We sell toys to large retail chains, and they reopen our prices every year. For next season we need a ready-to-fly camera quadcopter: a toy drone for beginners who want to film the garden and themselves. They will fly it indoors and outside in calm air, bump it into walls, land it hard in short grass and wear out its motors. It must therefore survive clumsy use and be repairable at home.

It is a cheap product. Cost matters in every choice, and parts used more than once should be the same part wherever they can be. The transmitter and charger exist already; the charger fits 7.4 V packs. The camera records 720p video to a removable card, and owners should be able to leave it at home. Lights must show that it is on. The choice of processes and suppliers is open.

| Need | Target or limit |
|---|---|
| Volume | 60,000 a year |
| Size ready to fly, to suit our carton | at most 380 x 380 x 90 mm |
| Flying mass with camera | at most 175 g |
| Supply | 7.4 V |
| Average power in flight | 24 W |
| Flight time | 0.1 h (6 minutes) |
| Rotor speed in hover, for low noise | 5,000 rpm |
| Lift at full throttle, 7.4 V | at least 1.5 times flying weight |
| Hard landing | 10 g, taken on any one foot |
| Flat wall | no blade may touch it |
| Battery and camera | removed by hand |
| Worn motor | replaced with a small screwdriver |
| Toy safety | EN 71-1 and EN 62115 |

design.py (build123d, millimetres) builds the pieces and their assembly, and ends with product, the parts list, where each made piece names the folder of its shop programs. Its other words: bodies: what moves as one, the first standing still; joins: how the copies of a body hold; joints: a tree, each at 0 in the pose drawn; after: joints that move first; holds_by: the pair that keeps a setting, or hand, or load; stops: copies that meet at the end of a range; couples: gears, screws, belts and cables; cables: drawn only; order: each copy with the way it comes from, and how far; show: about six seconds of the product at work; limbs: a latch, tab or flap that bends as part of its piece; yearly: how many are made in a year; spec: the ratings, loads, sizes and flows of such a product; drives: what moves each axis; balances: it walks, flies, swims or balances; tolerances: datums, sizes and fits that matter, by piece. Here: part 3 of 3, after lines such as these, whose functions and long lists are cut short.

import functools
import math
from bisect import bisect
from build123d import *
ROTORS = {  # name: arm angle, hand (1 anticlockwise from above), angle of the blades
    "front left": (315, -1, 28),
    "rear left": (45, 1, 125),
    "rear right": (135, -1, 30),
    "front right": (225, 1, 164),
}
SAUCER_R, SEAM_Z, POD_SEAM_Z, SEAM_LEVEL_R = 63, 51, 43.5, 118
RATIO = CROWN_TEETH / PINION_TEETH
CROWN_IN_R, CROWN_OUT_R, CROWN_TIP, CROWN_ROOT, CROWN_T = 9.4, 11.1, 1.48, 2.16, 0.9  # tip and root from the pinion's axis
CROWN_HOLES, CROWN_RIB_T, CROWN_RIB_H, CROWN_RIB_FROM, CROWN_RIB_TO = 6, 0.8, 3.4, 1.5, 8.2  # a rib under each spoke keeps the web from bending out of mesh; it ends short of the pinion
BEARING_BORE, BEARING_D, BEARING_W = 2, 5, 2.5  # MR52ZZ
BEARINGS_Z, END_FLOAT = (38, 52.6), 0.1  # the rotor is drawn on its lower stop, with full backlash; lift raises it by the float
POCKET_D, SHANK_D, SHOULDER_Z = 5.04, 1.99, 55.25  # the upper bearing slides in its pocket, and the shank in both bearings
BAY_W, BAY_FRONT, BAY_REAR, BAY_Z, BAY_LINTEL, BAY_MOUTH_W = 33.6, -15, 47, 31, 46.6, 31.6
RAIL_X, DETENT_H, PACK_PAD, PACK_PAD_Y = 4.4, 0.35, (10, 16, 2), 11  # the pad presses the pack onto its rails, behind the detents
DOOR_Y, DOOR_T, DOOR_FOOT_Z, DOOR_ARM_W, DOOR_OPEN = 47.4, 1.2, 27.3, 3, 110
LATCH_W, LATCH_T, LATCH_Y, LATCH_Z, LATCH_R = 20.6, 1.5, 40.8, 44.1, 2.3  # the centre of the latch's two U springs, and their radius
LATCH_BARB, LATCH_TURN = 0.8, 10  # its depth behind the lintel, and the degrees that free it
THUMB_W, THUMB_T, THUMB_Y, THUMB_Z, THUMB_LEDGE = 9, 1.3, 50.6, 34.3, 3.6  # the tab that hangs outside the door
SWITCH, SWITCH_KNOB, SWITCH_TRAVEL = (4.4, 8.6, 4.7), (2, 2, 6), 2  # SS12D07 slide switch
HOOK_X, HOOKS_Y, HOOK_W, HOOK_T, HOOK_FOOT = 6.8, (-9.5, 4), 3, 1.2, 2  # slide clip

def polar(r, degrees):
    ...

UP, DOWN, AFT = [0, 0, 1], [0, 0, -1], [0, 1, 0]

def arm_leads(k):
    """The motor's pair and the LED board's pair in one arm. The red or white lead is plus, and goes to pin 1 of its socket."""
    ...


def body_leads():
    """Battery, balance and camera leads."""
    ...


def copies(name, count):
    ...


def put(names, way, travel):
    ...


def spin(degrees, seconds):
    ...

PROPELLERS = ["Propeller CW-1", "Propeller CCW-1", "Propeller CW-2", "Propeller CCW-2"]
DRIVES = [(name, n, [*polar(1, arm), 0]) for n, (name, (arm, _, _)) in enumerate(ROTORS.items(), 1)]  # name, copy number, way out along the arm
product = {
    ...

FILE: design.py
    # The latch's two U springs bend all along, not about one root
    "limbs": [{"name": "door latch", "of": "Battery door-1", "box": [[-THUMB_W / 2 - 0.4, LATCH_Y, THUMB_Z - 0.5], [THUMB_W / 2 + 0.4, THUMB_Y + THUMB_T + THUMB_LEDGE + 0.5, BAY_LINTEL + LATCH_BARB + 0.5]],
               "at": [0, LATCH_Y, LATCH_Z + LATCH_R - LATCH_T / 2], "axis": [-1, 0, 0], "range": [0, LATCH_TURN]}],
    "stops": [*({"joint": "battery door", "at": angle, "between": ["Battery door-1", "Lower shell-1"]} for angle in (0, DOOR_OPEN)),
              *({"joint": "power switch", "at": end, "between": ["Switch slider-1", "Power switch-1"]} for end in (0, SWITCH_TRAVEL))],
    "couples": [{"follows": f"{name} motor", "drive": f"{name} rotor", "ratio": RATIO, "between": [f"Pinion-{n}", f"Crown gear-{n}"]} for name, n, _ in DRIVES],
    "drives": [{"joint": f"{name} rotor", "by": [f"Motor-{n}", f"Motor shaft-{n}"], "rated": 0.006, "peak": 0.01, "speed": 43200, "brake": False} for name, n, _ in DRIVES],
    # Rails: 7.4 V from the pack, 2.7 A in hover and 6.5 A at most, through the XT30 pair, the red and black AWG 22 leads, the 8 A fuse F1 and the main transistor Q6; 3.3 V 60 mA from the regulator.
    # Motors: 0.7 A each in hover (5100 rotor rpm) and 1.4 A at full throttle on a full pack (7200 rpm), switched by Q1 to Q4, through a PH plug and a 0.8 mm pair in each arm. No brakes or encoders.
    # All four motor sockets have one pin-out: battery on pin 1, switch on pin 2. An anticlockwise motor has its leads soldered the other way round, and white and black to show it.
    # A blocked motor would draw 5 A: the controller reads a shunt under each of Q1 to Q4, holds each motor to 1.6 A, and stops all four if one stays at that limit for 0.3 s.
    # Arm lights: 7.4 V 11 mA each, switched by Q5, through a PicoBlade plug and a 0.6 mm pair in each arm.
    # Camera: 7.4 V 0.14 A through the black pair; the orange and yellow pair triggers stills and video; one keyed plug takes all four. Gyro, barometer and radio are on the main board.
    # Stop: the slide switch in the belly turns Q6 off, which cuts everything without the controller. In flight the controller turns Q1 to Q4 off on the transmitter's command or on losing its signal.
    "cables": [*(cable for k in range(4) for cable in arm_leads(k)), *body_leads()],
    "order": [
        {"put": ["Lower shell-1"]},
        put(copies("Light cover", 4), UP, 20), put(copies("LED board", 4), UP, 15), put(copies("Light screw", 4), UP, 20),
        *(step for name, n, out in DRIVES for step in (
            put([f"Bearing inner ring-{2 * n - 1}", f"Bearing outer ring-{2 * n - 1}"], UP, 15),  # pressed by its outer ring, down to the shoulder
            {"group": f"{name} motor", "steps": [{"put": [f"Motor-{n}", f"Motor shaft-{n}"]}, put([f"Pinion-{n}"], out, 6)]},
            put([f"@{name} motor"], UP, 20),
            {"group": f"{name} shaft", "steps": [
                {"put": [f"Rotor shaft-{n}"]},
                put([f"Bearing inner ring-{2 * n}", f"Bearing outer ring-{2 * n}"], DOWN, 20),
                put([f"Crown gear-{n}"], DOWN, 18),
                put([f"E-clip-{n}"], [*polar(-1, ROTORS[name][2]), 0], 5)]},
            put([f"@{name} shaft"], UP, 26))),
        {"group": "main board", "steps": [{"put": ["Main board-1"]}, put(copies("Motor socket", 4) + copies("Small socket", 4), UP, 10),
                                          put(["Camera socket-1", "Battery pad-1"], DOWN, 10), put(["Power switch-1", "Switch slider-1"], DOWN, 10), put(["Aerial-1", "Barometer foam-1"], UP, 10)]},
        # Each plug, and the battery socket, comes already fixed to its leads
        put(["@main board"], UP, 25), {"put": ["Battery socket-1"], "path": [[0, 0.6, 0], [0, 0, 32]]}, put(copies("Board screw", 4), UP, 22), put(copies("Motor plug", 4) + copies("Small plug", 4), UP, 16),
        {"group": "top", "steps": [{"put": ["Upper shell-1"]}, put(copies("Rim window", 4) + copies("Motor pad", 4), DOWN, 15), put(["Porthole ring-1"], UP, 8), put(["Dome-1"], UP, 12), put(copies("Dome screw", 4), DOWN, 28)]},
        put(["@top"], UP, 22), put(copies("Shell screw", 24), DOWN, 35),
        put(copies("Guard", 4), UP, 32), put(copies("Guard screw", 8), UP, 35), put(copies("Shaft collar", 4), UP, 25),
        put(PROPELLERS, UP, 25), put(copies("Propeller screw, thread lock", 4), UP, 22), put(copies("Hub cap", 4), UP, 16),
        put(copies("Skid", 2), DOWN, 15), put(copies("Skid screw", 4), DOWN, 42),
        {"group": "camera", "steps": [{"put": ["Camera tub-1"]}, put(["Camera module-1"], UP, 10), put(["Camera lid-1"], UP, 10), put(copies("Camera screw", 2), DOWN, 10), put(["Memory card-1"], AFT, 18)]},
        {"put": ["@camera"], "path": [[0, HOOK_FOOT + 0.2, 0], [0, 0, -35]]}, put(["Camera plug-1"], DOWN, 14),
        {"put": ["Battery-1"], "path": [[0, 0, DETENT_H + 0.03], [0, 75, 0]]}, put(["Battery plug-1", "Balance plug-1"], AFT, 40), put(["Battery door-1"], AFT, 30), put(["Hinge pin-1"], [1, 0, 0], 18),
    ],
    "show": [{"light": True, "seconds": 0.5}, spin((360,) * 4, 1), spin((1800,) * 4, 1.5), spin((3240, 3960, 3960, 3240), 1.5), spin((5400, 5400, 6120, 4680), 1.5)],
    "tolerances": {"Rotor shaft": {"general": "ISO 2768-mK", "features": [{"at": [-SHANK_D / 2, 0, BEARINGS_Z[1]], "size": "h6", "ra": 0.4}]},
                   # The teeth's root from the hub's thrust face sets the depth of the mesh in flight
                   "Crown gear": {"datums": [[BEARING_D / 4, 0, BEARINGS_Z[1] - POD_SEAM_Z]], "features": [{"at": [CROWN_RIB_TO, 0, CROWN_ROOT], "place": 0.1}]}},
    "spec": {"size": [340, 340, 80], "grams": 157, "volts": 7.4, "watts": 24, "run_hours": 0.1, "use": "toy", "rpm": 5000},
}
